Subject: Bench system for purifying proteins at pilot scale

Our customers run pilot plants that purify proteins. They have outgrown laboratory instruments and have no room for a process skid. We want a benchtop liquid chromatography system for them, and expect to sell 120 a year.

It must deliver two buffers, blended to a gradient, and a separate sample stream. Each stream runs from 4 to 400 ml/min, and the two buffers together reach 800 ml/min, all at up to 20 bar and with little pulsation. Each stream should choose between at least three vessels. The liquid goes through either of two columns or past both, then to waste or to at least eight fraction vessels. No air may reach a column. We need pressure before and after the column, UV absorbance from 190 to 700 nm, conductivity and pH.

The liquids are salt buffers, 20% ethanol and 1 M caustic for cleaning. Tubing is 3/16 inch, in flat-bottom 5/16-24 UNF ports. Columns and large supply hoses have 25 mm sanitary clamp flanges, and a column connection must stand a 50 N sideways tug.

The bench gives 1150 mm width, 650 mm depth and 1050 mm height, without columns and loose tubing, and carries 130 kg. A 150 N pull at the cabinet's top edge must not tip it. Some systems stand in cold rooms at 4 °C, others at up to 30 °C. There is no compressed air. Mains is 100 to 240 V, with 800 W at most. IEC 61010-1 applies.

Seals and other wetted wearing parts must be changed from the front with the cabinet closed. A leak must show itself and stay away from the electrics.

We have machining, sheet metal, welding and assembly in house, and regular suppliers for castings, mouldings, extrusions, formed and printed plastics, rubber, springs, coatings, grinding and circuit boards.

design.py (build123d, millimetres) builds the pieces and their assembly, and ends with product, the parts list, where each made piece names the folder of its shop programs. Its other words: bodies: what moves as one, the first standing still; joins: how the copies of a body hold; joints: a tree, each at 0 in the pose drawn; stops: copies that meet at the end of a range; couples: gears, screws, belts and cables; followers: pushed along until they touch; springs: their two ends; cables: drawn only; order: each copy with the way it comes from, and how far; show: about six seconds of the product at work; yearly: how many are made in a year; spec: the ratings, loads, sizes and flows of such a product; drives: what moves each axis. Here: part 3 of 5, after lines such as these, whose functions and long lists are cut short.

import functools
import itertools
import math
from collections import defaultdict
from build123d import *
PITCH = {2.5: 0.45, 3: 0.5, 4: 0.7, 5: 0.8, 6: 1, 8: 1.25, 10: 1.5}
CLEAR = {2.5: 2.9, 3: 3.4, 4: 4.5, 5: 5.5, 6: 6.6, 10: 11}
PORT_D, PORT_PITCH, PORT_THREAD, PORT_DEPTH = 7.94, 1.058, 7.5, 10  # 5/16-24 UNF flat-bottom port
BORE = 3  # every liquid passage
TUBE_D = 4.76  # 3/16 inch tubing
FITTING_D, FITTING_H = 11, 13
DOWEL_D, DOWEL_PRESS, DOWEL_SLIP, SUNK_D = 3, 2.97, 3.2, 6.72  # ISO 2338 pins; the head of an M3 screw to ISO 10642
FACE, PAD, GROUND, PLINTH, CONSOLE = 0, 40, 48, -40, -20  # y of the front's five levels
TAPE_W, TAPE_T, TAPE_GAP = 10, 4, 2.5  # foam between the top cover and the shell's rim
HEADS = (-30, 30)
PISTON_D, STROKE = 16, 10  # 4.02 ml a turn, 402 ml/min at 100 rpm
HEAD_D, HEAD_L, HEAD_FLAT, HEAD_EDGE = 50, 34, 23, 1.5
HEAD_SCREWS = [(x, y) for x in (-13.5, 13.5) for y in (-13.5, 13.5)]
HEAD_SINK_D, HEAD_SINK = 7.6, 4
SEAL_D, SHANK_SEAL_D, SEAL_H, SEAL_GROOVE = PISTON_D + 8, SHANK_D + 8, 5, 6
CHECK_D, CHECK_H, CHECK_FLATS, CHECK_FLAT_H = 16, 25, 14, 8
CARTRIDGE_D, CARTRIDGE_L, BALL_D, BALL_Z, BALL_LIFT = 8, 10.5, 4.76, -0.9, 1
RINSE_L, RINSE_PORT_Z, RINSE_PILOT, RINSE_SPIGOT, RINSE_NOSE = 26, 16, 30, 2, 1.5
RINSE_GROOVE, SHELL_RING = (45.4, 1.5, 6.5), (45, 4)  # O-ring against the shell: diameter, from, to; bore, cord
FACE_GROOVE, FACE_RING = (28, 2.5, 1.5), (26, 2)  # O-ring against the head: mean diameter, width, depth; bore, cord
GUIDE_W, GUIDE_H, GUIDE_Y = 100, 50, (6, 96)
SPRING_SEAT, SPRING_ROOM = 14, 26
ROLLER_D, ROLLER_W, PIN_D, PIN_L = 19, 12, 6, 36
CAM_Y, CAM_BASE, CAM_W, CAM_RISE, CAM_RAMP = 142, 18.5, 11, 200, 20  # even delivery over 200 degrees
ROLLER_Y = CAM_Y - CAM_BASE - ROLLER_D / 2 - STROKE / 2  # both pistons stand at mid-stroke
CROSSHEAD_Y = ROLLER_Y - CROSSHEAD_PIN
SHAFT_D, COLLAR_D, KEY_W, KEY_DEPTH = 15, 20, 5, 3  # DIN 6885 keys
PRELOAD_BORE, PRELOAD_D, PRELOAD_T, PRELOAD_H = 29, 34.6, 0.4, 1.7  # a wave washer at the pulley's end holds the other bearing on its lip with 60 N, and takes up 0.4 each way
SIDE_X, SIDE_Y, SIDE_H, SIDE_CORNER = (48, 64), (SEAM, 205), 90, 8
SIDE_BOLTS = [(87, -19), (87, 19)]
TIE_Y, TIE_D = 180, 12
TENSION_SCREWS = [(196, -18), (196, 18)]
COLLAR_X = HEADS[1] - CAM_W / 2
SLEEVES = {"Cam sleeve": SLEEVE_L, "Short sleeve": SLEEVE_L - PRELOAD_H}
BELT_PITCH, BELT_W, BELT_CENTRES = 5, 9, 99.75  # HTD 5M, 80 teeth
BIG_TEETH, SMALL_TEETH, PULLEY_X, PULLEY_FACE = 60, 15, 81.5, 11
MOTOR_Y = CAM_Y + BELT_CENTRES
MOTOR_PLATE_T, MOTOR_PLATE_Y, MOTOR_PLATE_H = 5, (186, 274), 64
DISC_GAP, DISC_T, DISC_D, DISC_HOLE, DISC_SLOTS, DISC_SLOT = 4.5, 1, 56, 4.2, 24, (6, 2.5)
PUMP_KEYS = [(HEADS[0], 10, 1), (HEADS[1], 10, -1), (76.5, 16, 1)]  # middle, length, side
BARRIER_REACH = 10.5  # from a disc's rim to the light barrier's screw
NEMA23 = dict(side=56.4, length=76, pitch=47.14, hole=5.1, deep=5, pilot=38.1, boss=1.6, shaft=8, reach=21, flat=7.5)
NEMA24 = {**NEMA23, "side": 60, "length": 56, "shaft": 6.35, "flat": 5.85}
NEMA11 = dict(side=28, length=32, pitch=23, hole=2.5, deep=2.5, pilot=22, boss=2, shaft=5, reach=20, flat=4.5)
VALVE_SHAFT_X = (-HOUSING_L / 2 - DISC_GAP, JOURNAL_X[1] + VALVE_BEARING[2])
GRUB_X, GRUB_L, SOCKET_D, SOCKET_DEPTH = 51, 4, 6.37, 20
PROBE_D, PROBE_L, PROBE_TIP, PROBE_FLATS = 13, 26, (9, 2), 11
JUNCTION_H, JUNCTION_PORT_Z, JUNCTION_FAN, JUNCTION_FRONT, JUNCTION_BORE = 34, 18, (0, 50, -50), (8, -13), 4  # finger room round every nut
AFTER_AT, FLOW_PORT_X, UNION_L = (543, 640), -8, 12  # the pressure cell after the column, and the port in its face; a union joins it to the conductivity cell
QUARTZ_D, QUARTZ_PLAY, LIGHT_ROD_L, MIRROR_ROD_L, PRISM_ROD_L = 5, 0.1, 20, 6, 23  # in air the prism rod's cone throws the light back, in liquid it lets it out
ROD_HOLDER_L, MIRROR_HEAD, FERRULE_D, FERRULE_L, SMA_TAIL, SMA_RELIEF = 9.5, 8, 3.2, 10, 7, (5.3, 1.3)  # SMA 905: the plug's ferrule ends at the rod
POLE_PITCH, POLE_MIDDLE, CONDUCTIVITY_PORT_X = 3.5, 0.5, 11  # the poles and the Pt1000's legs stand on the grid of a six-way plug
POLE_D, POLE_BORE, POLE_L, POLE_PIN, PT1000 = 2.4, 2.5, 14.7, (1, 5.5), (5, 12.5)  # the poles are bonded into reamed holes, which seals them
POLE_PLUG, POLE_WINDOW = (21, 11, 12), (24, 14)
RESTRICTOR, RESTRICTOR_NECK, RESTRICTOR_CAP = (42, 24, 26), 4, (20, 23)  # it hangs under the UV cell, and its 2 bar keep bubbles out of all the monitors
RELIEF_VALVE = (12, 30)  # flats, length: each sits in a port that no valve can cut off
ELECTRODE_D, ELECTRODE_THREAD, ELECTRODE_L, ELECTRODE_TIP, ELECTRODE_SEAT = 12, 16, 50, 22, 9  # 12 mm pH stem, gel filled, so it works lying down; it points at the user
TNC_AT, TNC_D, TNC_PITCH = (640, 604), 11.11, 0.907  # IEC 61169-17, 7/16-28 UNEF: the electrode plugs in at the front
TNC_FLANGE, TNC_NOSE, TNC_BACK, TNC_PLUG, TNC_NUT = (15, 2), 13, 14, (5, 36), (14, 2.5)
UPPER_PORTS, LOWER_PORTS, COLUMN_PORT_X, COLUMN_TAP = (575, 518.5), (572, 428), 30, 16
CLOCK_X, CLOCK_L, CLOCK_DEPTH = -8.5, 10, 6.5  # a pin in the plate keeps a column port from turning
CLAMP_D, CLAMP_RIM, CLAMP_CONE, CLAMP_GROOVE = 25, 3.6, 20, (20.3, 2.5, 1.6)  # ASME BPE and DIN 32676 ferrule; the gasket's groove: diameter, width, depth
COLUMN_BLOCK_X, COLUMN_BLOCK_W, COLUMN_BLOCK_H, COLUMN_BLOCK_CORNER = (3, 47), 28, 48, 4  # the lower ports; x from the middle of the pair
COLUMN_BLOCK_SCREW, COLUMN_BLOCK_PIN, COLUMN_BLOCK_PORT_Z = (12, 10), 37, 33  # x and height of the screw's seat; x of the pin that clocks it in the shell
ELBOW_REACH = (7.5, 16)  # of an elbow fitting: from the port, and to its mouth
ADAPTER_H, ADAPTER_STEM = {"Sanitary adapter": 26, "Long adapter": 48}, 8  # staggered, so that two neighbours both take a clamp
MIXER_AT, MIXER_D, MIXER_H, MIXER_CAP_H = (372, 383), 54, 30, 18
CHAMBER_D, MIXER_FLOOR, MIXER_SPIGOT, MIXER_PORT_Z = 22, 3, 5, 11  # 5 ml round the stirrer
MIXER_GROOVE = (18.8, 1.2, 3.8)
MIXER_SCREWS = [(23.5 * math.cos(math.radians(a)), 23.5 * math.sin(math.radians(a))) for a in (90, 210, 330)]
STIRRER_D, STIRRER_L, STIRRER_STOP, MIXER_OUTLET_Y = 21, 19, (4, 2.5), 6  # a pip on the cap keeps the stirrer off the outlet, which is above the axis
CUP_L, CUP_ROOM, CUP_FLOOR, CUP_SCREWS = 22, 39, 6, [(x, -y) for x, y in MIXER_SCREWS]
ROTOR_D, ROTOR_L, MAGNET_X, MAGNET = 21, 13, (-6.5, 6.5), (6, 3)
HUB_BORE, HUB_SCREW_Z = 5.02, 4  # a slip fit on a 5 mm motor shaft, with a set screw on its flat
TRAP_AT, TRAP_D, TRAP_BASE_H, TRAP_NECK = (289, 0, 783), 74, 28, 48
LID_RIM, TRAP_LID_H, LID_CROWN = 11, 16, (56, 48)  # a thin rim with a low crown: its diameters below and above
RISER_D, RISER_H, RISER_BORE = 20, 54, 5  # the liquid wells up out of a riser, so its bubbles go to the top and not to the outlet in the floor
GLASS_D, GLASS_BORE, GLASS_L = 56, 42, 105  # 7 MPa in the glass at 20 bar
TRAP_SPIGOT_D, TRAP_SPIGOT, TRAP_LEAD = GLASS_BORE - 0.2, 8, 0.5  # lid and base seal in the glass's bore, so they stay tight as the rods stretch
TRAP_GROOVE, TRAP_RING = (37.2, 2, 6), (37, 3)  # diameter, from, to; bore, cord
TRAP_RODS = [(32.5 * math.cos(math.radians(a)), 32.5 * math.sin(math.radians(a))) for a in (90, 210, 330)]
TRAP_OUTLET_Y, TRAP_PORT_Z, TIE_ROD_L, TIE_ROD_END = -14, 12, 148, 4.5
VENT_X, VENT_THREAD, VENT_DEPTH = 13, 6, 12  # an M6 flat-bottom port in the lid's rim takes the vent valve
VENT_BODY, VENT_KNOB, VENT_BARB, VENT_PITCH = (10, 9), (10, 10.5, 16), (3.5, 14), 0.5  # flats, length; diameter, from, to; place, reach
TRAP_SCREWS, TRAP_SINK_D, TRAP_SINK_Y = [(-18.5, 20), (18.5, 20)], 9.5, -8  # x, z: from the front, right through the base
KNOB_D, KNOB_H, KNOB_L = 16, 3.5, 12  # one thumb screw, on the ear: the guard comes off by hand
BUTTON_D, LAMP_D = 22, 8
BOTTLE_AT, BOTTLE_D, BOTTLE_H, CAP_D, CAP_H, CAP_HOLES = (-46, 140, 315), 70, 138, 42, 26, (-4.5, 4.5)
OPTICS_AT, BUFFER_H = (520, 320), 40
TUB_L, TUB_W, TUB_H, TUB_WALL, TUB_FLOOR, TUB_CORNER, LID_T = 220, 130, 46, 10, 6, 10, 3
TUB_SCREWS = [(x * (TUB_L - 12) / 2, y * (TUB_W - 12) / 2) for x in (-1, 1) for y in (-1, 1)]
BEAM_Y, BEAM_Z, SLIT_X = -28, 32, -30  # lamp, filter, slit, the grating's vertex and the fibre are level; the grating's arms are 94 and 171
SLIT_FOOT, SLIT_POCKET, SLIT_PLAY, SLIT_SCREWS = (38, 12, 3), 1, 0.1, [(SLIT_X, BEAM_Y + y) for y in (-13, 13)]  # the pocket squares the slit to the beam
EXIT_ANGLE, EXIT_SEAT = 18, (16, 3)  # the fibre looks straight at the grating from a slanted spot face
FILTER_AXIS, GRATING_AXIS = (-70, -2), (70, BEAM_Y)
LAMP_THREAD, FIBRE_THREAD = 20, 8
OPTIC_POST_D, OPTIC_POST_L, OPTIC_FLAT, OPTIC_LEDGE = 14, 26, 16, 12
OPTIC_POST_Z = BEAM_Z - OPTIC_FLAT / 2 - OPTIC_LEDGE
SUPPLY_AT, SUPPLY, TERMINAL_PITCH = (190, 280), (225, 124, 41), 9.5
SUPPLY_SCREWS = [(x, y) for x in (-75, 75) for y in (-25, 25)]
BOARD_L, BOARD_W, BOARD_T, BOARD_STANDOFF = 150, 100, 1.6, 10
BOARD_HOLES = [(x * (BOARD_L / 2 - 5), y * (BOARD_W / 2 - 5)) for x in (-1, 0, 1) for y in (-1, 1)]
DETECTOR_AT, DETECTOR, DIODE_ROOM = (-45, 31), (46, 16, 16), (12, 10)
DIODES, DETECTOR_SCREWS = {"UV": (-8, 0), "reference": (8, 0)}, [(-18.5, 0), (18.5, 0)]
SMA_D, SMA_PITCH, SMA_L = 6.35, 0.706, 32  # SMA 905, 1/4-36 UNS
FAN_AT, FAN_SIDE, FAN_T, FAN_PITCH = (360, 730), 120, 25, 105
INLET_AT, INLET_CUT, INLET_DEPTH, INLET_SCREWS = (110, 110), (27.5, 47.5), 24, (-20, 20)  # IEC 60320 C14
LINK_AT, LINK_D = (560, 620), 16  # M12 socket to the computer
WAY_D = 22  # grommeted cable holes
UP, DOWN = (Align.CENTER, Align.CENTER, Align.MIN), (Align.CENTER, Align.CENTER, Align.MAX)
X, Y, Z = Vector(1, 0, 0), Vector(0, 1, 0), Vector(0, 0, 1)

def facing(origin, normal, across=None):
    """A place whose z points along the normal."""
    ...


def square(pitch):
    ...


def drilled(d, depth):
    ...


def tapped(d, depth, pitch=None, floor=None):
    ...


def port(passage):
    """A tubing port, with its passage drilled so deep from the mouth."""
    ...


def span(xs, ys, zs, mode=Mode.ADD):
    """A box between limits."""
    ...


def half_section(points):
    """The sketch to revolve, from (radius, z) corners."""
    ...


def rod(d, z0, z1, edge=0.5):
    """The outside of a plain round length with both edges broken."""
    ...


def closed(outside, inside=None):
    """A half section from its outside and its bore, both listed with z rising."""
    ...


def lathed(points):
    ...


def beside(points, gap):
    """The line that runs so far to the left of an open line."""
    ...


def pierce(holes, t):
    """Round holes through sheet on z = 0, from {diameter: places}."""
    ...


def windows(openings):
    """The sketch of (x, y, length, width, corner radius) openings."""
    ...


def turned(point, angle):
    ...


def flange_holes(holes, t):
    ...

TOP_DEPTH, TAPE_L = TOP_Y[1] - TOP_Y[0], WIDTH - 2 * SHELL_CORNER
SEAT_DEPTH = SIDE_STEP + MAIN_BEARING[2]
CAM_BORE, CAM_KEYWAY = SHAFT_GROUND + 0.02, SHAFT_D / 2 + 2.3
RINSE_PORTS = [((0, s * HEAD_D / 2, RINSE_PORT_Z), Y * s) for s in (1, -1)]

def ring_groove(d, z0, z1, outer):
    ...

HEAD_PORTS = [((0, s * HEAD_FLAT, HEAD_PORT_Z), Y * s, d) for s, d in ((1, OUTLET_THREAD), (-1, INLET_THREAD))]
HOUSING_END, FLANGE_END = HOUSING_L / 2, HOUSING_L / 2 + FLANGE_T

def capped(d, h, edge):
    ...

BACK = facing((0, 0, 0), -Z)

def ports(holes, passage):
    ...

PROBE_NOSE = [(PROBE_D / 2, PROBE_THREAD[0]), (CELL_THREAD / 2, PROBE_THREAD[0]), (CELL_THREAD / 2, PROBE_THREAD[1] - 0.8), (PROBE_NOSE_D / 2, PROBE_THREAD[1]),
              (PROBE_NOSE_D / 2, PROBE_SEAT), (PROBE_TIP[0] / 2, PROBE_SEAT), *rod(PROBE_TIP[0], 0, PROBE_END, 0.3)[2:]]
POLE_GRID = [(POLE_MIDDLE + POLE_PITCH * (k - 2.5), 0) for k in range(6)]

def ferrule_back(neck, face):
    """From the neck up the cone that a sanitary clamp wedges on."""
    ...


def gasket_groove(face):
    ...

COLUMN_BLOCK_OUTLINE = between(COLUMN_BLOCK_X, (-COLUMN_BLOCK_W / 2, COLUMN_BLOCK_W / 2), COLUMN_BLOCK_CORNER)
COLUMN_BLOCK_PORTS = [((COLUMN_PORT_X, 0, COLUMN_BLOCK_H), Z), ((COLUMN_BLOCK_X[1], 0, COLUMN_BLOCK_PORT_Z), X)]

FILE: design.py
COLUMN_BLOCK_RUNS = [COLUMN_BLOCK_H - COLUMN_BLOCK_PORT_Z + BORE / 2, COLUMN_BLOCK_X[1] - COLUMN_PORT_X]


def make_column_block():
    """x = 0 is the middle of the pair."""
    x, seat = COLUMN_BLOCK_SCREW
    with BuildPart() as block:
        extrude(windows([COLUMN_BLOCK_OUTLINE]), COLUMN_BLOCK_H)
        chamfer(block.faces().sort_by(Axis.Z)[-1].edges(), 1)
        with Locations((x, 0, COLUMN_BLOCK_H)):
            drilled(CLEAR[5], COLUMN_BLOCK_H)
            drilled(TRAP_SINK_D, COLUMN_BLOCK_H - seat)
        pierce({DOWEL_PRESS: [(COLUMN_BLOCK_PIN, 0)]}, CLOCK_DEPTH + 1)
        for hole, run in zip(COLUMN_BLOCK_PORTS, COLUMN_BLOCK_RUNS):
            ports([hole], run)
    return block.part


MIXER_OUTSIDE = rod(MIXER_D, 0, MIXER_H)
MIXER_INSIDE = [(CHAMBER_D / 2, MIXER_FLOOR), (CHAMBER_D / 2, MIXER_H - 1), (CHAMBER_D / 2 + 0.5, MIXER_H)]
MIXER_INLET = ((0, -MIXER_D / 2, MIXER_PORT_Z), -Y)


def make_mixer_body():
    with BuildPart() as body:
        revolve(half_section([(0, 0), *MIXER_OUTSIDE, *MIXER_INSIDE[::-1], (0, MIXER_FLOOR)]), Axis.Z)
        pierce({CLEAR[4]: MIXER_SCREWS}, MIXER_H)
        with Locations(facing(*MIXER_INLET)):
            port((MIXER_D - CHAMBER_D) / 2 + 1)
    return body.part


SPIGOT_D = CHAMBER_D - 0.1
STOP_Z = -MIXER_SPIGOT - STIRRER_STOP[1]
MIXER_CAP_OUTSIDE = [*rod(STIRRER_STOP[0], STOP_Z, 0)[:2], (STIRRER_STOP[0] / 2, -MIXER_SPIGOT), *rod(SPIGOT_D, -MIXER_SPIGOT, 0, 0.3)[:2], (SPIGOT_D / 2, 0), *rod(MIXER_D, 0, MIXER_CAP_H)]
MIXER_CAP_GROOVE = (MIXER_GROOVE[0], -MIXER_GROOVE[2], -MIXER_GROOVE[1])
MIXER_OUTLET = (0, MIXER_OUTLET_Y, MIXER_CAP_H)


def make_mixer_cap():
    with BuildPart() as cap:
        revolve(closed(MIXER_CAP_OUTSIDE), Axis.Z)
        ring_groove(*MIXER_CAP_GROOVE, CHAMBER_D)
        pierce({CLEAR[4]: MIXER_SCREWS}, MIXER_CAP_H)
        with Locations(MIXER_OUTLET):
            port(MIXER_CAP_H + MIXER_SPIGOT)
    return cap.part


CUP_OUTSIDE = rod(MIXER_D, 0, CUP_L)
CUP_INSIDE = [(NEMA11["pilot"] / 2 + 0.05, 0), (NEMA11["pilot"] / 2 + 0.05, CUP_FLOOR), (CUP_ROOM / 2, CUP_FLOOR), (CUP_ROOM / 2, CUP_L)]
CUP_TAPS = {4: MIXER_SCREWS, 3: CUP_SCREWS}


def make_mixer_cup():
    """The motor's seat lies on z = 0."""
    with BuildPart() as cup:
        revolve(closed(CUP_OUTSIDE, CUP_INSIDE), Axis.Z)
        pierce({CLEAR[2.5]: square(NEMA11["pitch"])}, CUP_FLOOR)
        for d, places in CUP_TAPS.items():
            with Locations(*[(x, y, CUP_L) for x, y in places]):
                tapped(d, 10)
    return cup.part


ROTOR_OUTSIDE = rod(ROTOR_D, 0, ROTOR_L)


def hub_tap(d):
    """The set screw's hole in a hub of that diameter."""
    return (0, d / 2, HUB_SCREW_Z), Y, 3


def make_magnet_rotor():
    with BuildPart() as rotor:
        revolve(closed(ROTOR_OUTSIDE, [(HUB_BORE / 2, 0), (HUB_BORE / 2, ROTOR_L)]), Axis.Z)
        flange_holes([hub_tap(ROTOR_D)], ROTOR_D / 2)
        with Locations(*[(x, 0, ROTOR_L) for x in MAGNET_X]):
            drilled(MAGNET[0] + 0.1, MAGNET[1])
    return rotor.part


TRAP_BACK = GROUND - TRAP_AT[1]
TRAP_PORTS = [((TRAP_D / 2, 0, TRAP_PORT_Z), X), ((0, TRAP_OUTLET_Y, 0), -Z)]
TRAP_FLOOR, RISER_DEPTH = TRAP_BASE_H + TRAP_SPIGOT, RISER_H - TRAP_PORT_Z + JUNCTION_BORE / 2


def trap_outline():
    with BuildSketch() as outline:
        Circle(TRAP_D / 2)
        Rectangle(TRAP_NECK, TRAP_BACK, align=(Align.CENTER, Align.MIN))
        fillet([v for v in outline.vertices() if 1 < v.Y < TRAP_BACK - 1], 10)
    return outline.sketch


def make_trap_base():
    with BuildPart() as base:
        extrude(trap_outline(), TRAP_BASE_H)
        revolve(closed([(TRAP_SPIGOT_D / 2, TRAP_BASE_H), *rod(TRAP_SPIGOT_D, 0, TRAP_FLOOR, TRAP_LEAD)[2:], (RISER_D / 2, TRAP_FLOOR), *rod(RISER_D, 0, RISER_H, 1)[2:]]), Axis.Z)
        ring_groove(TRAP_GROOVE[0], *(TRAP_BASE_H + z for z in TRAP_GROOVE[1:]), GLASS_BORE)
        with Locations((0, 0, RISER_H)):
            drilled(RISER_BORE, RISER_DEPTH)
        pierce({CLEAR[4]: TRAP_RODS}, TRAP_BASE_H)
        ports(TRAP_PORTS[1:], TRAP_FLOOR)
        with Locations(facing(*TRAP_PORTS[0])):
            tapped(PORT_D, PORT_THREAD, PORT_PITCH, PORT_DEPTH)
            drilled(JUNCTION_BORE, TRAP_D / 2)
        with Locations(*[facing((x, -TRAP_D / 2, z), -Y) for x, z in TRAP_SCREWS]):
            drilled(CLEAR[5], TRAP_D / 2 + TRAP_BACK)
            drilled(TRAP_SINK_D, TRAP_D / 2 + TRAP_SINK_Y)
    return base.part


LID_OUTSIDE = [*rod(TRAP_SPIGOT_D, -TRAP_SPIGOT, 0, TRAP_LEAD)[:2], (TRAP_SPIGOT_D / 2, 0), *capped(TRAP_D, LID_RIM, 0.8), (LID_CROWN[0] / 2, LID_RIM), (LID_CROWN[1] / 2, TRAP_LID_H)]
LID_GROOVE = (TRAP_GROOVE[0], -TRAP_GROOVE[2], -TRAP_GROOVE[1])
VENT_PORT, VENT_TAP = ((TRAP_D / 2, 0, LID_RIM / 2), X), (VENT_THREAD, VENT_DEPTH - 2, PITCH[VENT_THREAD], VENT_DEPTH)
VENT_RISE, VENT_RUN = TRAP_SPIGOT + (LID_RIM + BORE) / 2, TRAP_D / 2 - VENT_X


def make_trap_lid():
    with BuildPart() as lid:
        revolve(closed(LID_OUTSIDE), Axis.Z)
        ring_groove(*LID_GROOVE, GLASS_BORE)
        pierce({4: TRAP_RODS}, LID_RIM)
        with Locations(facing((VENT_X, 0, -TRAP_SPIGOT), -Z)):
            drilled(BORE, VENT_RISE)
        with Locations(facing(*VENT_PORT)):
            tapped(*VENT_TAP)
            drilled(BORE, VENT_RUN)
    return lid.part


# ================================================================ monochromator and boards
TUB_OUTLINE = (0, 0, TUB_L, TUB_W, 4)
TUB_ROOM = (0, 0, TUB_L - 2 * TUB_WALL, TUB_W - 2 * TUB_WALL, TUB_CORNER)
TUB_HOLES = {NEMA11["pilot"] + 0.1: [FILTER_AXIS, GRATING_AXIS], CLEAR[2.5]: [(x + a, y + b) for x, y in (FILTER_AXIS, GRATING_AXIS) for a, b in square(NEMA11["pitch"])]}
EXIT_WAY = Vector(turned((-1, 0), -EXIT_ANGLE))
EXIT_MOUTH = Vector(*GRATING_AXIS, BEAM_Z) + EXIT_WAY * ((GRATING_AXIS[0] + TUB_L / 2) / -EXIT_WAY.X - EXIT_SEAT[1])
TUB_SOCKETS = [((-TUB_L / 2, BEAM_Y, BEAM_Z), -X, LAMP_THREAD), (EXIT_MOUTH, EXIT_WAY, FIBRE_THREAD)]
SLIT_SEAT, SLIT_Z = (SLIT_FOOT[0] + SLIT_PLAY, SLIT_FOOT[1] + SLIT_PLAY), TUB_FLOOR - SLIT_POCKET

def make_optics_tub():
    with BuildPart() as tub:
        extrude(windows([TUB_OUTLINE]), TUB_H)
        extrude(Pos(0, 0, TUB_FLOOR) * windows([TUB_ROOM]), TUB_H, mode=Mode.SUBTRACT)
        with BuildSketch(Plane.XY.offset(SLIT_Z)):
            with Locations((SLIT_X, BEAM_Y)):
                SlotOverall(*SLIT_SEAT, rotation=90)
        extrude(amount=SLIT_POCKET, mode=Mode.SUBTRACT)
        pierce({**TUB_HOLES, 3: SLIT_SCREWS}, TUB_FLOOR)
        with Locations(*[facing((x, y, z), way) for x, y in TUB_SCREWS for z, way in ((0, -Z), (TUB_H, Z))]):
            tapped(4, 12)
        flange_holes(TUB_SOCKETS, TUB_WALL)
        with Locations(facing(EXIT_MOUTH, -EXIT_WAY)):
            drilled(EXIT_SEAT[0], 2 * EXIT_SEAT[1])
    return tub.part


def make_optics_lid():
    with BuildPart() as lid:
        extrude(windows([TUB_OUTLINE]), LID_T)
        pierce({CLEAR[4]: TUB_SCREWS}, LID_T)
    return lid.part


OPTIC_OUTSIDE = rod(OPTIC_POST_D, 0, OPTIC_POST_L, 0.3)
OPTIC_BORE_L = NEMA11["reach"] - OPTIC_POST_Z + 1


def make_optic_post():
    with BuildPart() as post:
        revolve(closed(OPTIC_OUTSIDE), Axis.Z)
        span((-OPTIC_POST_D, 0), (-OPTIC_POST_D, OPTIC_POST_D), (OPTIC_LEDGE, OPTIC_POST_L), Mode.SUBTRACT)
        with Locations(BACK):
            drilled(HUB_BORE, OPTIC_BORE_L)
        flange_holes([hub_tap(OPTIC_POST_D)], OPTIC_POST_D / 2)
    return post.part


def make_driver_board():
    with BuildPart() as board:
        Box(BOARD_L, BOARD_W, BOARD_T, align=UP)
        pierce({3.2: BOARD_HOLES}, BOARD_T)
    return board.part


def make_controller_board():
    return make_driver_board()


MONITOR_HOLES = [(DETECTOR_AT[0] + x, DETECTOR_AT[1] + y) for x, y in DETECTOR_SCREWS]
DETECTOR_OUTLINE = (0, 0, *DETECTOR[:2], 3)


def make_monitor_board():
    with BuildPart() as board:
        add(make_driver_board())
        pierce({3.2: MONITOR_HOLES}, BOARD_T)
    return board.part


def make_detector_block():
    with BuildPart() as block:
        extrude(windows([DETECTOR_OUTLINE]), DETECTOR[2])
        pierce({DIODE_ROOM[0]: DIODES.values()}, DIODE_ROOM[1])
        pierce({SMA_D: DIODES.values()}, DETECTOR[2])
        with Locations(*[facing(place, -Z) for place in DETECTOR_SCREWS]):
            tapped(3, 8)
    return block.part


# ================================================================ bought parts
SCREW_HEADS = {2.5: (4.5, 2), 3: (5.5, 2.5), 4: (7, 3), 5: (8.5, 4), 6: (10, 5), 10: (16, 8)}  # ISO 4762: head, key
BUTTON_HEADS = {4: (7.6, 2.2, 2.5)}  # ISO 7380: head, height, key
SET_SCREWS = {"Set screw": 3, "Long set screw": GRUB_L, "Rotor set screw": 6}  # ISO 4026 M3: length
WAVE_WASHER = (17, 20.6, 0, FLANGE_END - NEMA24["boss"] - VALVE_SHAFT_X[1])
NUTS = {3: (5.5, 2.4), 4: (7, 3.2), 10: (16, 8.4)}  # ISO 4032


def hexagon(flats, z0, z1, mode=Mode.ADD):
    with BuildSketch(Plane.XY.offset(z0)) as outline:
        RegularPolygon(flats / 2, 6, major_radius=False)
    extrude(outline.sketch, z1 - z0, mode=mode)


@functools.cache
def make_screw(d, length):
    head, key = SCREW_HEADS[d]
    with BuildPart() as screw:
        revolve(closed([*rod(d, -length, 0, 0.12 * d)[:2], (d / 2, 0), (head / 2, 0), *rod(head, 0, d, 0.1 * d)[2:]]), Axis.Z)
        hexagon(key, 0.45 * d, d, Mode.SUBTRACT)
    return screw.part


@functools.cache
def make_button_screw(d, length):
    head, height, key = BUTTON_HEADS[d]
    with BuildPart() as screw:
        revolve(closed([*rod(d, -length, 0, 0.12 * d)[:2], (d / 2, 0), (head / 2, 0), (head / 2, 0.15 * height), (0.42 * head, 0.55 * height), (0.24 * head, height)]), Axis.Z)
        hexagon(key, 0.4 * height, height, Mode.SUBTRACT)
    return screw.part


def make_sunk_screw(length):
    with BuildPart() as screw:
        revolve(closed([*rod(3, -length, 0, 0.3)[:2], (1.5, (3 - SUNK_D) / 2), (SUNK_D / 2, 0)]), Axis.Z)
        hexagon(2, -1.1, 0, Mode.SUBTRACT)
    return screw.part


def make_thumb_screw():
    with BuildPart() as screw:
        revolve(closed([*rod(4, -KNOB_L, 0, 0.4)[:2], (2, 0), *rod(KNOB_D, 0, KNOB_H, 0.4)]), Axis.Z)
        with PolarLocations(KNOB_D / 2, 46):
            Box(0.6, 0.6, KNOB_H, rotation=(0, 0, 45), align=UP, mode=Mode.SUBTRACT)
    return screw.part


def make_dowel(length):
    return lathed([(0, 0), *rod(DOWEL_D, 0, length, 0.3), (0, length)])


def make_grub_screw(length):
    with BuildPart() as screw:
        revolve(closed(rod(3, -length, 0, 0.35)), Axis.Z)
        hexagon(1.5, -1.2, 0, Mode.SUBTRACT)
    return screw.part


def make_nut(d, flats=None, height=None):
    flats, height = (flats, height) if flats else NUTS[d]
    with BuildPart() as nut:
        hexagon(flats, 0, height)
        Cylinder(d / 2, height, align=UP, mode=Mode.SUBTRACT)
    return nut.part


def make_bearing(bore, outside, width, ring):
    """The balls are one plain ridge on the inner ring, which runs in the outer ring's track."""
    d, play = (bore, 0) if ring == "inner" else (outside, 0.1)
    middle, track = (bore + share * (outside - bore) + 2 * play for share in (0.32, 0.5))
    low, high = 0.3 * width - play / 2, 0.7 * width + play / 2
    return lathed([(d / 2, 0), (middle / 2, 0), (middle / 2, low), (track / 2, low), (track / 2, high), (middle / 2, high), (middle / 2, width), (d / 2, width)])


def make_o_ring(bore, cord):
    with BuildPart() as ring:
        Torus((bore + cord) / 2, cord / 2)
    return ring.part


def make_bearing_spring():
    """Three waves, at their working height."""
    wave = (PRELOAD_H - PRELOAD_T) / 2
    rims = [Edge.make_spline([(*turned((d / 2, 0), a), wave + wave * math.cos(math.radians(3 * a))) for a in range(0, 360, 10)], periodic=True) for d in (PRELOAD_BORE, PRELOAD_D)]
    with BuildPart() as washer:
        extrude(Face.make_surface_from_curves(*rims), PRELOAD_T, dir=Z)
    return washer.part


def make_foam_tape():
    with BuildPart() as tape:
        Box(TAPE_L, TAPE_W, TAPE_T, align=UP)
    return tape.part


def make_key(length):
    with BuildPart() as key:
        with BuildSketch():
            SlotOverall(length, KEY_W)
        extrude(amount=KEY_W)
    return key.part


PLUG_H, PLUG_Z = 4, 5


def make_stepper(side, length, pitch, hole, deep, pilot, boss, shaft, **_):
    """The flange lies on z = 0."""
    with BuildPart() as motor:
        Box(side, side, length, align=DOWN)
        chamfer(motor.edges().filter_by(Axis.Z), side / 14)
        with BuildSketch(Plane.XY.offset(-length / 5)):  # the laminations between the end caps
            Rectangle(side + 2, side + 2)
            Rectangle(side - 0.6, side - 0.6, mode=Mode.SUBTRACT)
        extrude(amount=-0.6 * length, mode=Mode.SUBTRACT)
        Cylinder(pilot / 2, boss, align=UP)
        span((0, side / 2 + PLUG_H), (-5, 5), (1 - length, 2 * PLUG_Z - 1 - length))  # the socket for its lead
        with Locations(*square(pitch)):
            drilled(hole, deep)
        if hole > 5:  # through holes, with room for the screws' heads
            for x, y in square(pitch - 9.6):
                span((x, 2 * x), (y, 2 * y), (-length, -deep), Mode.SUBTRACT)
        with Locations((0, 0, boss)):
            drilled(shaft + 0.1, boss + length - 4)
    return motor.part


def make_stepper_shaft(length, shaft, reach, flat, **_):
    with BuildPart() as part:
        revolve(closed(rod(shaft, 4.1 - length, reach, 0.3)), Axis.Z)
        if flat < shaft:
            span((-shaft, shaft), (flat - shaft / 2, shaft), (reach - 15, reach), Mode.SUBTRACT)
    return part.part


PULLEY_HUB_L, PULLEY_FLANGE = 6.5, 1
PULLEY_HUB_Z = -PULLEY_FACE / 2 - PULLEY_FLANGE - PULLEY_HUB_L / 2


def make_pulley(teeth, bore, hub, keyed):
    """About the belt's middle plane, with a set screw on +x."""
    tips, flange = teeth * BELT_PITCH / math.pi - 1.14, PULLEY_FACE / 2 + PULLEY_FLANGE
    with BuildPart() as pulley:
        with BuildSketch():
            Circle(tips / 2)
            with PolarLocations(tips / 2 - 0.6, teeth):
                Rectangle(3.2, 3.2, mode=Mode.SUBTRACT)
        extrude(amount=PULLEY_FACE / 2, both=True)
        with Locations((0, 0, PULLEY_FLANGE / 2 - flange), (0, 0, flange - PULLEY_FLANGE / 2)):
            Cylinder(tips / 2 + 2.3, PULLEY_FLANGE)
        with Locations((0, 0, PULLEY_HUB_Z)):
            Cylinder(hub / 2, PULLEY_HUB_L)
        Cylinder(bore / 2, 4 * flange, mode=Mode.SUBTRACT)
        if keyed:
            span((0, CAM_KEYWAY), (-KEY_W / 2, KEY_W / 2), (-2 * flange, 2 * flange), Mode.SUBTRACT)
        with Locations(facing((hub / 2, 0, PULLEY_HUB_Z), X)):
            drilled(3, hub / 2)
    return pulley.part


def make_belt():
    """Round the large pulley at the origin and the small one on +x; its teeth are left plain."""
    big, small = (n * BELT_PITCH / (2 * math.pi) for n in (BIG_TEETH, SMALL_TEETH))
    lean = math.degrees(math.asin((big - small) / BELT_CENTRES))
    with BuildPart() as belt:
        for out, mode in ((1.17, Mode.ADD), (-0.57, Mode.SUBTRACT)):
            a, b = turned((0, big + out), -lean), turned((0, small + out), -lean)
            b = (b[0] + BELT_CENTRES, b[1])
            with BuildSketch():
                with BuildLine():
                    Line(a, b)
                    ThreePointArc(b, (BELT_CENTRES + small + out, 0), (b[0], -b[1]))
                    Line((b[0], -b[1]), (a[0], -a[1]))
                    ThreePointArc((a[0], -a[1]), (-big - out, 0), a)
                make_face()
            extrude(amount=BELT_W / 2, both=True, mode=mode)
    return belt.part


def make_u_ring(bore, outside):
    """A U-ring: the heel lies on z = 0 and the lips open to +z."""
    r, R = bore / 2, outside / 2
    return lathed([(r + 0.2, 0), (R - 0.2, 0), (R, 0.8 * SEAL_H), (R - 0.4, SEAL_H), (R - 1.2, SEAL_H), (R - 1.6, 2.5), (r + 1.6, 2.5), (r + 1.2, SEAL_H), (r + 0.4, SEAL_H), (r - 0.035, 0.8 * SEAL_H)])


def make_cartridge():
    """Seat below, ball guide above; the liquid rises."""
    r, half, ball = BORE / 2, CARTRIDGE_L / 2, BALL_D / 2
    seat, guide = BALL_Z - math.sqrt(ball ** 2 - r ** 2), BALL_Z + BALL_LIFT + ball
    with BuildPart() as cartridge:
        revolve(half_section([(r, -half), (CARTRIDGE_D / 2, -half), (CARTRIDGE_D / 2, half), (r, half), (r, half - 1), (ball + 0.7, half - 1), (ball + 0.7, seat), (r, seat)]), Axis.Z)
        span((-ball - 1, ball + 1), (-0.5, 0.5), (guide, half - 1))
    return cartridge.part


def make_ball():
    with BuildPart() as ball:
        Sphere(BALL_D / 2)
    return ball.part


def threaded_nose():
    return [(3.2, -PORT_DEPTH), (3.2, 0.5 - PORT_THREAD), (PORT_D / 2, 1 - PORT_THREAD), (PORT_D / 2, 1)]


def make_fitting():
    with BuildPart() as nut:
        revolve(closed(threaded_nose() + rod(FITTING_D, 1, FITTING_H, 0.8), [(BORE / 2, -PORT_DEPTH), (BORE / 2, -7), (2.45, -7), (2.45, FITTING_H)]), Axis.Z)
        with Locations((0, 0, FITTING_H)):
            with PolarLocations(FITTING_D / 2 + 0.6, 6):
                drilled(2.8, FITTING_H - 4)
    return nut.part


def make_plug(d):
    return lathed([(0, -PORT_DEPTH), *threaded_nose(), *rod(d, 1, FITTING_H, 1.5), (0, FITTING_H)])


def make_sanitary_adapter(height):
    with BuildPart() as adapter:
        outside = [*threaded_nose(), (ADAPTER_STEM / 2, 1), *ferrule_back(ADAPTER_STEM, height), (CLAMP_D / 2, height)]
        revolve(closed(outside, [(BORE / 2, -PORT_DEPTH), (BORE / 2, height - 8), (2.45, height - 6), (2.45, height)]), Axis.Z)
        hexagon(11, 1, 9)
        pierce({BORE: [(0, 0)]}, 9)
        gasket_groove(height)
    return adapter.part


def make_light_barrier():
    """Its foot lies on z = 0; the disc's rim runs at x = 0."""
    with BuildPart() as fork:
        span((-6, 6), (-4, 4), (0, 10))
        span((-6, 1), (-4, 4), (DISC_GAP - 1, DISC_GAP + DISC_T + 1), Mode.SUBTRACT)
        span((6, 15), (-4, 4), (0, 3))
        pierce({3.2: [(BARRIER_REACH, 0)]}, 3)
    return fork.part


M8_L, SENSOR_PLUG_L = 8, 16  # IEC 61076-2-104


def make_pressure_sensor():
    """It is screwed home on its cell's seat; z = 0 is the cell's back."""
    end = M8_L - PROBE_L
    with BuildPart() as probe:
        revolve(closed([(4, -PROBE_L), (4, end + 8), (PROBE_D / 2, end + 8), *PROBE_NOSE]), Axis.Z)
        hexagon(PROBE_FLATS, end, end + 8)
    return probe.part


def make_quartz_rod(length, cone=0):
    return lathed([(0, 0), (QUARTZ_D / 2, 0), (QUARTZ_D / 2, length - cone), (0, length)])


def make_pt1000():
    """z = 0 is the cell's back."""
    with BuildPart() as sensor:
        Cylinder(PT1000[0] / 2, PT1000[1], align=UP)
        with GridLocations(POLE_PITCH, 0, 2, 1):
            Cylinder(POLE_PIN[0] / 2, POLE_PIN[1], align=DOWN)
    return sensor.part


def make_pole_plug():
    """Its contacts grip the pins; z = 0 is the cell's back."""
    with BuildPart() as plug:
        Box(*POLE_PLUG, align=DOWN)
        with GridLocations(POLE_PITCH, 0, len(POLE_GRID), 1):
            drilled(POLE_PIN[0] - 0.05, POLE_PIN[1] + 0.5)
    return plug.part


def make_union():
    nose = threaded_nose()
    with BuildPart() as union:
        revolve(half_section([(BORE / 2, -PORT_DEPTH), *nose, *((r, UNION_L - z) for r, z in nose[::-1]), (BORE / 2, UNION_L + PORT_DEPTH)]), Axis.Z)
        hexagon(FITTING_D, 1, UNION_L - 1)
        pierce({BORE: [(0, 0)]}, UNION_L)
    return union.part


def side_nut(z, start, end):
    """A tubing nut toward +y, and the passage from the threaded nose up to it."""
    with Locations(facing((0, end, z), Y)):
        Cylinder(FITTING_D / 2 - 0.5, end - start, align=DOWN)
        drilled(TUBE_D + 0.14, 8)
        drilled(BORE, end)
    with Locations((0, 0, z + BORE)):
        drilled(BORE + 0.4, z + BORE + PORT_DEPTH)


def make_elbow():
    with BuildPart() as elbow:
        revolve(closed(threaded_nose() + rod(FITTING_D, 1, FITTING_H + 1, 0.8)), Axis.Z)
        side_nut(ELBOW_REACH[0], 0, ELBOW_REACH[1])
    return elbow.part


RESTRICTOR_Z, RESTRICTOR_MOUTH = RESTRICTOR_NECK + RESTRICTOR[2] / 2, RESTRICTOR[1] / 2 + FITTING_H


def make_flow_restrictor():
    """Its membrane and spring lie under the cap."""
    with BuildPart() as unit:
        with Locations((0, 0, RESTRICTOR_Z)):
            Box(*RESTRICTOR)
        chamfer(unit.edges(), 2)
        with Locations(facing((RESTRICTOR[0] / 2, 0, RESTRICTOR_Z), X)):
            add(lathed([(0, 0), *rod(RESTRICTOR_CAP[0], 0, RESTRICTOR_CAP[1], 2), (0, RESTRICTOR_CAP[1])]))
        revolve(closed(threaded_nose()), Axis.Z)
        hexagon(FITTING_D, 1, RESTRICTOR_NECK)
        side_nut(RESTRICTOR_Z, 0, RESTRICTOR_MOUTH)
    return unit.part


def make_relief_valve():
    """Shut: its seat and spring lie between the two bores."""
    flats, length = RELIEF_VALVE
    with BuildPart() as valve:
        revolve(closed(threaded_nose()), Axis.Z)
        hexagon(flats, 1, length)
        with Locations((0, 0, 5)):
            drilled(BORE, 5 + PORT_DEPTH)
        with Locations((0, 0, length)):
            drilled(TUBE_D + 0.14, 8)
    return valve.part


VENT_SEAT, VENT_STEM = (2, 1), 4  # the seat's bore and place; the stem's thread


def make_vent_valve():
    """z = 0 is the lid's rim, and the barb points to +y."""
    (flats, length), (z, reach) = VENT_BODY, VENT_BARB
    with BuildPart() as valve:
        revolve(closed([(2.3, -VENT_DEPTH), (2.3, -VENT_TAP[1]), (VENT_THREAD / 2, 0.7 - VENT_TAP[1]), (VENT_THREAD / 2, 0.5)]), Axis.Z)
        hexagon(flats, 0.5, length)
        with Locations(facing((0, reach, z), Y)):
            Cylinder(1.7, reach, align=DOWN)
            drilled(VENT_SEAT[0], reach)
        with Locations((0, 0, length)):
            drilled(VENT_STEM + 0.1, length - VENT_SEAT[1])
            drilled(VENT_SEAT[0], length + VENT_DEPTH)
    return valve.part


def make_vent_screw():
    """Shut: its cone stands on the seat."""
    (d, low, high), (bore, seat) = VENT_KNOB, VENT_SEAT
    return lathed([(0, seat - bore / 2), (1.3, seat + 0.3), (1.3, 5), (VENT_STEM / 2, 5), (VENT_STEM / 2, low), *rod(d, low, high, 0.8), (0, high)])


def make_sensor_plug():
    """z = 0 is the sensor's end; the lead runs through to its pins."""
    bore = SENSOR_LEAD / 2
    return lathed([(bore, 0), (4, 0), (4, 2 - M8_L), (5, 2 - M8_L), (5, 8), (3, SENSOR_PLUG_L), (bore, SENSOR_PLUG_L)])


def make_fibre_socket():
    with BuildPart() as socket:
        hexagon(9.5, 0, 2.5)
        revolve(closed(rod(SMA_D, -4, 9.5, 0.3)), Axis.Z)
        with Locations((0, 0, 9.5)):
            drilled(3.2, 13.5)
    return socket.part


SMA_FACE = 9.5  # the end of a socket


def make_fibre_plug(boot=(5.6, 4)):
    """As it sits on its socket, with the ferrule inside; its boot's diameter at either end."""
    tip = SMA_FACE - FERRULE_L + 0.2
    return lathed([(0, tip), (1.58, tip), (1.58, SMA_FACE), (SMA_D / 2, SMA_FACE), (SMA_D / 2, 4), (4.2, 4), (4.2, 13), (boot[0] / 2, 13), (boot[1] / 2, SMA_L), (0, SMA_L)])


def make_electrode():
    """z = 0 is the cell's face."""
    r, tip, seat = ELECTRODE_D / 2, -ELECTRODE_TIP, -ELECTRODE_SEAT
    return lathed([(0, tip), (3, tip), (4.5, tip + 4), (r, seat - 3), (r, seat), (7.4, seat), (7.4, -6.5), (ELECTRODE_THREAD / 2, -6), (ELECTRODE_THREAD / 2, 1),
                   (9, 1), (9, 11), (r, 11), (r, ELECTRODE_L - 20), (7, ELECTRODE_L - 20), (7, ELECTRODE_L - 2), (4, ELECTRODE_L), (0, ELECTRODE_L)])


def make_ph_socket():
    """z = 0 is the shell's face."""
    r, (flange, height) = TNC_D / 2, TNC_FLANGE
    return lathed([(0, -TNC_BACK), (r, -TNC_BACK), (r, 0), (flange / 2, 0), (flange / 2, height), (r, height), (r, TNC_NOSE), (4.1, TNC_NOSE), (4.1, TNC_PLUG[0]), (0, TNC_PLUG[0])])


def make_ph_plug():
    """As it sits on its socket."""
    r, nut, (start, end) = TNC_D / 2, TNC_FLANGE[0] / 2, TNC_PLUG
    return lathed([(0, start + 0.2), (4, start + 0.2), (4, TNC_NOSE), (r, TNC_NOSE), (r, start), (nut, start), (nut, TNC_NOSE + 6), (4.5, TNC_NOSE + 8), (3, end), (0, end)])


def make_stirrer():
    with BuildPart() as stirrer:
        revolve(closed(rod(STIRRER_D, 0, 4.5)), Axis.Z)
        for turn in (0, 90):
            Box(STIRRER_D - 2, 2.5, STIRRER_L, align=UP, rotation=(0, 0, turn))
    return stirrer.part


BUTTON_L, PILOT_L, LAMP_L, FIBRE_L = 32, 18, 70, 30


def make_button():
    return lathed([(0, -BUTTON_L), (9.5, -BUTTON_L), (9.5, -18), (BUTTON_D / 2, -18), (BUTTON_D / 2, 0), (14, 0), (14, 2), (12.5, 4), (10.1, 4), (10.1, -4), (0, -4)])


def make_button_cap():
    return lathed([(0, -1), (10, -1), (10, 4), (8, 5), (0, 5.5)])


def make_lamp():
    return lathed([(0, -PILOT_L), (LAMP_D / 2, -PILOT_L), (LAMP_D / 2, 0), (5, 0), (5, 1), (4.4, 1.5), (2.5, 1.5), (1.6, 2.5), (0, 2.5)])


def make_foot(d, height, stud):
    return lathed([(0, -height), (d / 2 - 4, -height), (d / 2, -4), (d / 2, 0), (5, 0), (5, stud - 1), (4, stud), (0, stud)])


def make_buffer():
    return lathed([(0, 10), (2, 10), (2, 0), (7.5, 0), (7.5, BUFFER_H), (2, BUFFER_H), (2, BUFFER_H + 10), (0, BUFFER_H + 10)])


def make_standoff():
    with BuildPart() as post:
        hexagon(5.5, 0, BOARD_STANDOFF)
        Cylinder(1.5, 6, align=DOWN)
        with Locations((0, 0, BOARD_STANDOFF)):
            drilled(3, 7)
    return post.part


LUG_T, LUG_REACH, LUG_TUBE, LOCK_WASHER_T, WASHER_T = 1.6, 14, 4.2, 0.5, 0.8


def make_earth_lug():
    with BuildPart() as lug:
        Cylinder(4, LUG_T, align=UP)
        span((0, LUG_REACH / 2 + 1), (-LUG_TUBE / 2 + 0.2, LUG_TUBE / 2 - 0.2), (0, LUG_T))
        with Locations(facing((LUG_REACH, 0, LUG_TUBE / 2), X)):
            Cylinder(LUG_TUBE / 2, LUG_REACH / 2, align=DOWN)
        pierce({4.3: [(0, 0)]}, LUG_T)
    return lug.part


def make_grommet(panel, bore=WAY_D - 3):
    r = WAY_D / 2
    return lathed([(bore / 2, -1.5), (r + 2, -1.5), (r + 2, 0), (r, 0), (r, panel), (r + 2, panel), (r + 2, panel + 1.5), (bore / 2, panel + 1.5)])


def make_bottle():
    r, neck, top = BOTTLE_D / 2, CAP_D / 2 - 2.5, BOTTLE_H
    outside = [(0, 0), (r - 5, 0), (r, 5), (r, 68), (r - 2, 78), (r - 8, 90), (neck + 2, 101), (neck, 108), (neck, top)]
    return lathed(outside + beside(outside, 2.5)[::-1])


def make_bottle_cap():
    with BuildPart() as cap:
        revolve(closed(rod(CAP_D, 3 - CAP_H, 3, 1)), Axis.Z)
        drilled(CAP_D - 5, CAP_H)
        with Locations((0, 0, 3)):
            Cylinder(10, 20, align=UP)
        pierce({5: [(x, 0) for x in CAP_HOLES]}, 23)
    return cap.part


def make_flash_lamp():
    return lathed([(0, -TUB_WALL), (LAMP_THREAD / 2, -TUB_WALL), (LAMP_THREAD / 2, 0), (16, 0), (16, 14), (21, 16), (21, LAMP_L), (0, LAMP_L)])


def make_fibre_port():
    return lathed([(0, -TUB_WALL), (FIBRE_THREAD / 2, -TUB_WALL), (FIBRE_THREAD / 2, 0), (7, 0), (7, 8), (5, 8), (5, FIBRE_L), (0, FIBRE_L)])


def make_slit():
    """Its foot lies on z = 0; a recess on the grating's side leaves thin jaws."""
    middle = BEAM_Z - SLIT_Z
    with BuildPart() as slit:
        with BuildSketch():
            SlotOverall(*SLIT_FOOT[:2], rotation=90)
        extrude(amount=SLIT_FOOT[2])
        span((-0.5, 3.5), (-7, 7), (0, middle + 9))
        flange_holes([((3.5, 0, middle), X, 10)], 3.5)
        span((-0.5, 0), (-0.25, 0.25), (middle - 4, middle + 4), Mode.SUBTRACT)
        pierce({CLEAR[3]: [(0, y - BEAM_Y) for _, y in SLIT_SCREWS]}, SLIT_FOOT[2])
    return slit.part


def make_optic(thick, ys):
    with BuildPart() as glass:
        span((-thick, 0), ys, (0, OPTIC_FLAT))
    return glass.part


def make_power_supply():
    length, width, height = SUPPLY
    with BuildPart() as supply:
        Box(length, width, height, align=UP)
        span((length / 2 - 17, length / 2), (-width / 2, width / 2), (height - 13, height), Mode.SUBTRACT)
        with Locations((length / 2 - 8.5, 0, height - 13)):
            with GridLocations(0, TERMINAL_PITCH, 1, 9):
                Cylinder(3.3, 2.5, align=UP)
        with Locations((30, 0, height)):
            with GridLocations(9, 0, 12, 1):
                Box(4, 96, 2, mode=Mode.SUBTRACT)
        with Locations((-74, 0, height)):
            drilled(60, 1)
        pierce({4: SUPPLY_SCREWS}, 5)
    return supply.part


def make_fan_frame():
    with BuildPart() as frame:
        for z in (0, FAN_T - 4):
            extrude(Pos(0, 0, z) * windows([(0, 0, FAN_SIDE, FAN_SIDE, 6)]), 4)
        Cylinder(FAN_SIDE / 2 - 0.2, FAN_T, align=UP)
        with Locations(*square(FAN_PITCH)):
            Cylinder(4.5, FAN_T, align=UP)
        pierce({115.6: [(0, 0)], 4.3: square(FAN_PITCH)}, FAN_T)
        Cylinder(21, 3.4, align=UP)
        for turn in (0, 90):
            Box(FAN_SIDE - 3, 4.4, 3.4, align=UP, rotation=(0, 0, turn))
    return frame.part


def make_fan_rotor():
    with BuildPart() as rotor:
        with Locations((0, 0, 3.5)):
            Cylinder(21, FAN_T - 4, align=UP)
        with Locations((0, 0, 14)):
            with PolarLocations(36, 7):
                Box(36, 26, 1.4, rotation=(40, 0, 0))
    return rotor.part


def make_mains_inlet():
    with BuildPart() as inlet:
        extrude(windows([(0, 0, 31, 51.5, 2), (0, 0, 50, 12, 5.9)]), 3)
        extrude(windows([(0, 0, INLET_CUT[0] - 0.4, INLET_CUT[1] - 0.4, 2.3)]), -INLET_DEPTH)
        span((-12.3, 12.3), (-21.8, -5.2), (-13.5, 3), Mode.SUBTRACT)
        for x, y in ((-7, -15.5), (7, -15.5), (0, -11.5)):
            span((x - 1, x + 1), (y - 2, y + 2), (-13.5, 1))
        span((-12, 12), (-3.7, 4.3), (3, 4))  # fuse drawer
        span((-9, 9), (7.7, 20.3), (3, 6))  # rocker
        with Locations(*[(x, 0, 3) for x in INLET_SCREWS]):
            CounterSinkHole(1.7, 3.36, counter_sink_angle=90)
    return inlet.part


def make_link_socket():
    return lathed([(0, -16), (LINK_D / 2, -16), (LINK_D / 2, 0), (10, 0), (10, 4), (7.5, 4), (7.5, 14), (5.5, 14), (5.5, 6), (0, 6)])


# ================================================================ where each copy goes, what it moves with, and the order of assembly
PLACES, BODIES = defaultdict(list), defaultdict(list, frame=[])
JOINS, JOINTS, DRIVES, COUPLES, FOLLOWERS, SPRINGS, STOPS = ([] for _ in range(7))
ORDER, MOUTHS = [], {}
HERE = Location()


def numbers(vector):
    return [round(v, 3) + 0 for v in vector]


class Unit:
    """Copies that go together in one frame, and the list of steps that they are put in by."""

    def __init__(self, frame=HERE, steps=None):
        self.frame, self.steps = frame, [] if steps is None else steps

    def point(self, *xyz):
        return numbers((self.frame * Pos(*xyz)).position)

    def way(self, direction, place=HERE):
        spot = self.frame * place
        return numbers((spot * Pos(direction)).position - spot.position)

    def at(self, place):
        return Unit(self.frame * place, self.steps)

    def aside(self, place=HERE):
        return Unit(self.frame * place)

    def copy(self, piece, place, body):
        PLACES[piece].append(self.frame * place)
        name = f"{piece}-{len(PLACES[piece])}"
        if body:
            BODIES[body].append(name)
        return name

    def step(self, names, way, travel):
        self.steps.append({"put": names, "from": way, "travel": travel} if self.steps else {"put": names})
        return names

    def put(self, piece, places, way=None, travel=60, body=None):
        """Copies of one piece. Without a way they come along their own z."""
        places = [places] if isinstance(places, Location) else places
        return self.step([self.copy(piece, p, body) for p in places], self.way(way) if way else self.way(Z, places[0]), travel)

    def pair(self, bodies, place, way=None, travel=60, offset=HERE):
        """The fixed and the moving part of a bought unit."""
        names = [self.copy(piece, place * shift, body) for (piece, body), shift in zip(bodies.items(), (HERE, offset))]
        return self.step(names, self.way(way) if way else self.way(Z, place), travel)

    def screws(self, d, length, points, normal, kind="Screw", body=None):
        return self.put(f"{kind} M{d}x{length}", [facing(p, normal) for p in points], travel=length + 8, body=body)

    def locked(self, points, normal, body=None):
        """Button screws on toothed washers, which lock them and bite through a cover's paint to earth it."""
        self.put("Lock washer", [facing(p, normal) for p in points], travel=16, body=body)
        self.screws(4, 8, [Vector(p) + normal * LOCK_WASHER_T for p in points], normal, "Button screw", body)

    def take(self, name, unit, way, travel):
        self.steps.append({"group": name, "steps": unit.steps})
        self.steps.append({"put": ["@" + name], "from": self.way(way), "travel": travel})

    def by_way(self, *moves):
        """The last step comes in by several moves, listed from its place outward."""
        self.steps[-1] = {"put": self.steps[-1]["put"], "path": [self.way(move) for move in moves]}

    def joint(self, name, kind, at, axis, on="frame", **more):
        JOINTS.append({"name": name, "type": kind, "on": on, "moves": name, "at": self.point(*at), "axis": self.way(axis), **more})

    def lead(self, name, point, direction):
        """Where a tube or a lead starts."""
        MOUTHS[name] = Vector(self.point(*point)), Vector(self.way(direction))

    def motor(self, name, piece, size, body, place, turn=0, way=None):
        """A stepper; the turn brings its socket round."""
        self.at(place * Rot(0, 0, turn)).lead(name + " motor", (size["side"] / 2 + PLUG_H, 0, PLUG_Z - size["length"]), X)
        return self.pair({piece: None, piece + " shaft": body}, place * Rot(0, 0, turn), way or -Z, 30, Rot(0, 0, -turn))

    def fit(self, mouth, hole, piece="Fitting"):
        """A fitting or plug in a port; tubing starts at its mouth."""
        place = facing(*hole)
        self.put(piece, place, travel=16)
        self.at(place).lead(mouth, Z * (RELIEF_VALVE[1] if piece.endswith(" relief") else ADAPTER_H.get(piece, FITTING_H)), Z)

    def hub(self, piece, screw, z, body):
        """On the shaft of a small motor, with a set screw on its flat."""
        hub = self.put(piece, Pos(0, 0, z), body=body)
        self.put(screw, facing((0, NEMA11["flat"] - NEMA11["shaft"] / 2 + SET_SCREWS[screw], z + HUB_SCREW_Z), Y), travel=12, body=body)
        return hub


def front(x, y, z, turn=0):
    """On the shell: z points to the user."""
    return facing((x, y, z), -Y, X) * Rot(0, 0, turn)


def join(first, second, how):
    JOINS.extend([a, b, how] for a in first for b in second)


def drive(joint, motor, rated, peak, speed):
    DRIVES.append({"joint": joint, "by": motor, "rated": rated, "peak": peak, "speed": speed, "brake": False})

def pump_drive(name, frame):
    unit, motor_axis = Unit(frame), name + " motor"
    unit.joint(name, "hinge", (0, CAM_Y, 0), X)
    unit.joint(motor_axis, "hinge", (0, MOTOR_Y, 0), X)
    block = unit.put("Guide block", front(0, GUIDE_Y[0], 0))
    join(unit.put("Guide bush", [front(x, GUIDE_Y[1], 0) for x in HEADS], Y), block, "press")
    rollers = []
    for k, x in enumerate(HEADS, 1):
        piston, roller, out = f"{name} piston {k}", f"{name} roller {k}", X * math.copysign(1, x)
        unit.joint(piston, "slide", (x, CROSSHEAD_Y, 0), -Y, range=[-STROKE / 2, STROKE / 2])
        unit.joint(roller, "hinge", (x, ROLLER_Y, 0), X, on=piston)
        spring, = unit.put("Return spring", facing((x, SPRING_SEAT, 0), Y), travel=100)
        SPRINGS.append({"copy": spring, "from": ["frame", unit.point(x, SPRING_SEAT, 0)], "to": [piston, unit.point(x, CROSSHEAD_Y, 0)]})
        follower = unit.aside(Pos(x, 0, 0))
        head = follower.put("Crosshead", facing(Y * CROSSHEAD_Y, Y, X), body=piston)
        join(*(follower.put(piece, front(0, CROSSHEAD_Y, 0), body=piston) for piece in ("Piston", "Ceramic sleeve")), "glue")
        rings = follower.pair({"Roller race": piston, "Cam roller": roller}, facing(Y * ROLLER_Y, X), Y)
        join(follower.put("Roller pin", facing(Y * ROLLER_Y - out * (PIN_L / 3), out), body=piston), head, "press")
        unit.take(piston, follower, Y, 150)
        rollers.append((piston, rings[1]))
    shaft = unit.aside(facing(Y * CAM_Y, X, Z))
    spindle = shaft.put("Pump shaft", HERE, body=name)
    for (z, _, side), (piston, roller), (sleeve, length) in zip(PUMP_KEYS, rollers, SLEEVES.items()):
        shaft.put("Cam key", facing((side * (SHAFT_D / 2 - KEY_DEPTH), 0, z), X * side, Z), body=name)
        cam, = shaft.put("Pump cam", facing(Z * z, Z, X * side), -Z * side, 80, name)
        FOLLOWERS.append({"joint": piston, "between": [roller, cam], "toward": -1})
        end = shaft.at(facing(-Z * side * (COLLAR_X + CAM_W), -Z * side))
        end.put(sleeve, HERE, body=name)
        join(end.pair({"Main bearing inner": name, "Main bearing outer": None}, Pos(0, 0, length))[:1], spindle, "press")
    unit.take(name + " camshaft", shaft, Y, 80)
    unit.put("Bearing spring", facing((SIDE_X[0] + SEAT_DEPTH - PRELOAD_H, CAM_Y, 0), X))
    for s in (-1, 1):
        unit.put("Side plate", facing((s * SIDE_X[0], CAM_Y, 0), -X * s, Y), X * s)
        unit.screws(6, 25, [(s * SIDE_X[1], y, z) for y, z in SIDE_BOLTS], X * s)
    unit.put("Tie bar", facing(Y * TIE_Y, X), Y)
    for s in (-1, 1):
        unit.screws(5, 25, [(s * SIDE_X[1], TIE_Y, 0)], X * s)
    power = unit.aside(facing((SIDE_X[1], MOTOR_Y, 0), X, Y))
    power.put("Motor plate", HERE)
    motor = power.motor(name, "Pump motor", NEMA23, motor_axis, Rot(0, 0, -90), 180)
    power.screws(5, 10, [(x, y, -NEMA23["deep"]) for x, y in square(NEMA23["pitch"])], -Z)
    small, = power.put("Motor pulley", Pos(0, 0, PULLEY_X - SIDE_X[1]), body=motor_axis)
    power.put("Set screw", facing((NEMA23["flat"] - NEMA23["shaft"] / 2 + 3, 0, PULLEY_X - SIDE_X[1] + PULLEY_HUB_Z), X), travel=12, body=motor_axis)
    unit.take(name + " motor and plate", power, Y, 100)
    unit.screws(5, 16, [(SIDE_X[1] + MOTOR_PLATE_T, y, z) for y, z in TENSION_SCREWS], X)
    end = unit.at(facing(Y * CAM_Y, X, Z))
    end.put("Pulley key", facing((SHAFT_D / 2 - KEY_DEPTH, 0, PUMP_KEYS[2][0]), X, Z), body=name)
    big, = end.put("Cam pulley", Pos(0, 0, PULLEY_X), body=name)
    end.put("Set screw", facing((SHAFT_D / 2 - KEY_DEPTH + KEY_W + 3, 0, PULLEY_X + PULLEY_HUB_Z), X), travel=12, body=name)
    belt = unit.copy("Belt", facing((PULLEY_X, CAM_Y, 0), X, Y), None)
    unit.steps.append({"put": [belt], "in_place": "wound"})  # the endless belt is laid on while the motor plate is loose
    COUPLES.append({"follows": motor_axis, "drive": name, "between": [small, big], "belt": belt})
    drive(name, motor, 3.8, 7.6, 600)  # 20 bar, spring and seals ask 1.9 N m
    sensed(unit.at(facing((-SIDE_X[1], CAM_Y, 0), -X, Z)), "Encoder disc", DISC_D, name, 1)
    return unit


def sensed(end, disc, d, body, side):
    """A disc on a shaft's end, and the light barrier that reads it."""
    end.put(disc, Pos(0, 0, DISC_GAP), body=body)
    end.locked([(0, 0, DISC_GAP + DISC_T)], Z, body)
    end.put("Light barrier", Pos(d / 2, 0, 0), X, 40)
    end.screws(3, 8, [(d / 2 + BARRIER_REACH, 0, 3)], Z)
    end.lead(body + " home", (d / 2 + 3.5, 4 * side, 5), Y * side)


def pump_head(name, place):
    unit = Unit(place, ORDER)
    rinse = unit.aside()
    rinse.put("Rinse housing", HERE)
    rinse.put("Shank seal", Pos(0, 0, -RINSE_SPIGOT), -Z)
    rinse.put("Shell O-ring", Pos(0, 0, sum(RINSE_GROOVE[1:]) / 2), -Z)
    rinse.put("Face O-ring", Pos(0, 0, RINSE_L - FACE_GROOVE[2] / 2))
    for hole, end, piece in zip(RINSE_PORTS, ("out", "in"), ("Fitting", "Check fitting")):
        rinse.fit(f"{name} rinse {end}", hole, piece)
    unit.take(name + " rinse", rinse, Z, 60)
    head = unit.aside(Pos(0, 0, RINSE_L))
    head.put("Pump head", HERE)
    head.put("Piston seal", Pos(0, 0, RINSE_NOSE), -Z)
    for (mouth, normal, _), end, piece in zip(HEAD_PORTS, ("out", "in"), ("Check housing", "Inlet housing")):
        middle, ball, valve = Vector(mouth) - normal * (CARTRIDGE_L / 2), f"{name} {end}let ball", head.aside()
        housing = valve.put(piece, facing(mouth, normal, X))
        parts = valve.pair({"Check cartridge": None, "Check ball": ball}, facing(middle, Y), -normal, 20, Pos(0, 0, BALL_Z))
        join(parts[:1], housing, "press")
        valve.joint(ball, "slide", middle + Y * BALL_Z, Y, range=[0, BALL_LIFT], holds_by="load")
        STOPS.extend({"joint": ball, "at": at, "between": parts[::-1]} for at in (0, BALL_LIFT))
        head.take(f"{name} {end}let valve", valve, normal, 20)
        head.fit(f"{name} {end}", (Vector(mouth) + normal * CHECK_H, normal))
    unit.take(name, head, Z, 60)
    unit.screws(4, 65, [(x, y, RINSE_L + HEAD_L - HEAD_SINK) for x, y in HEAD_SCREWS], Z)
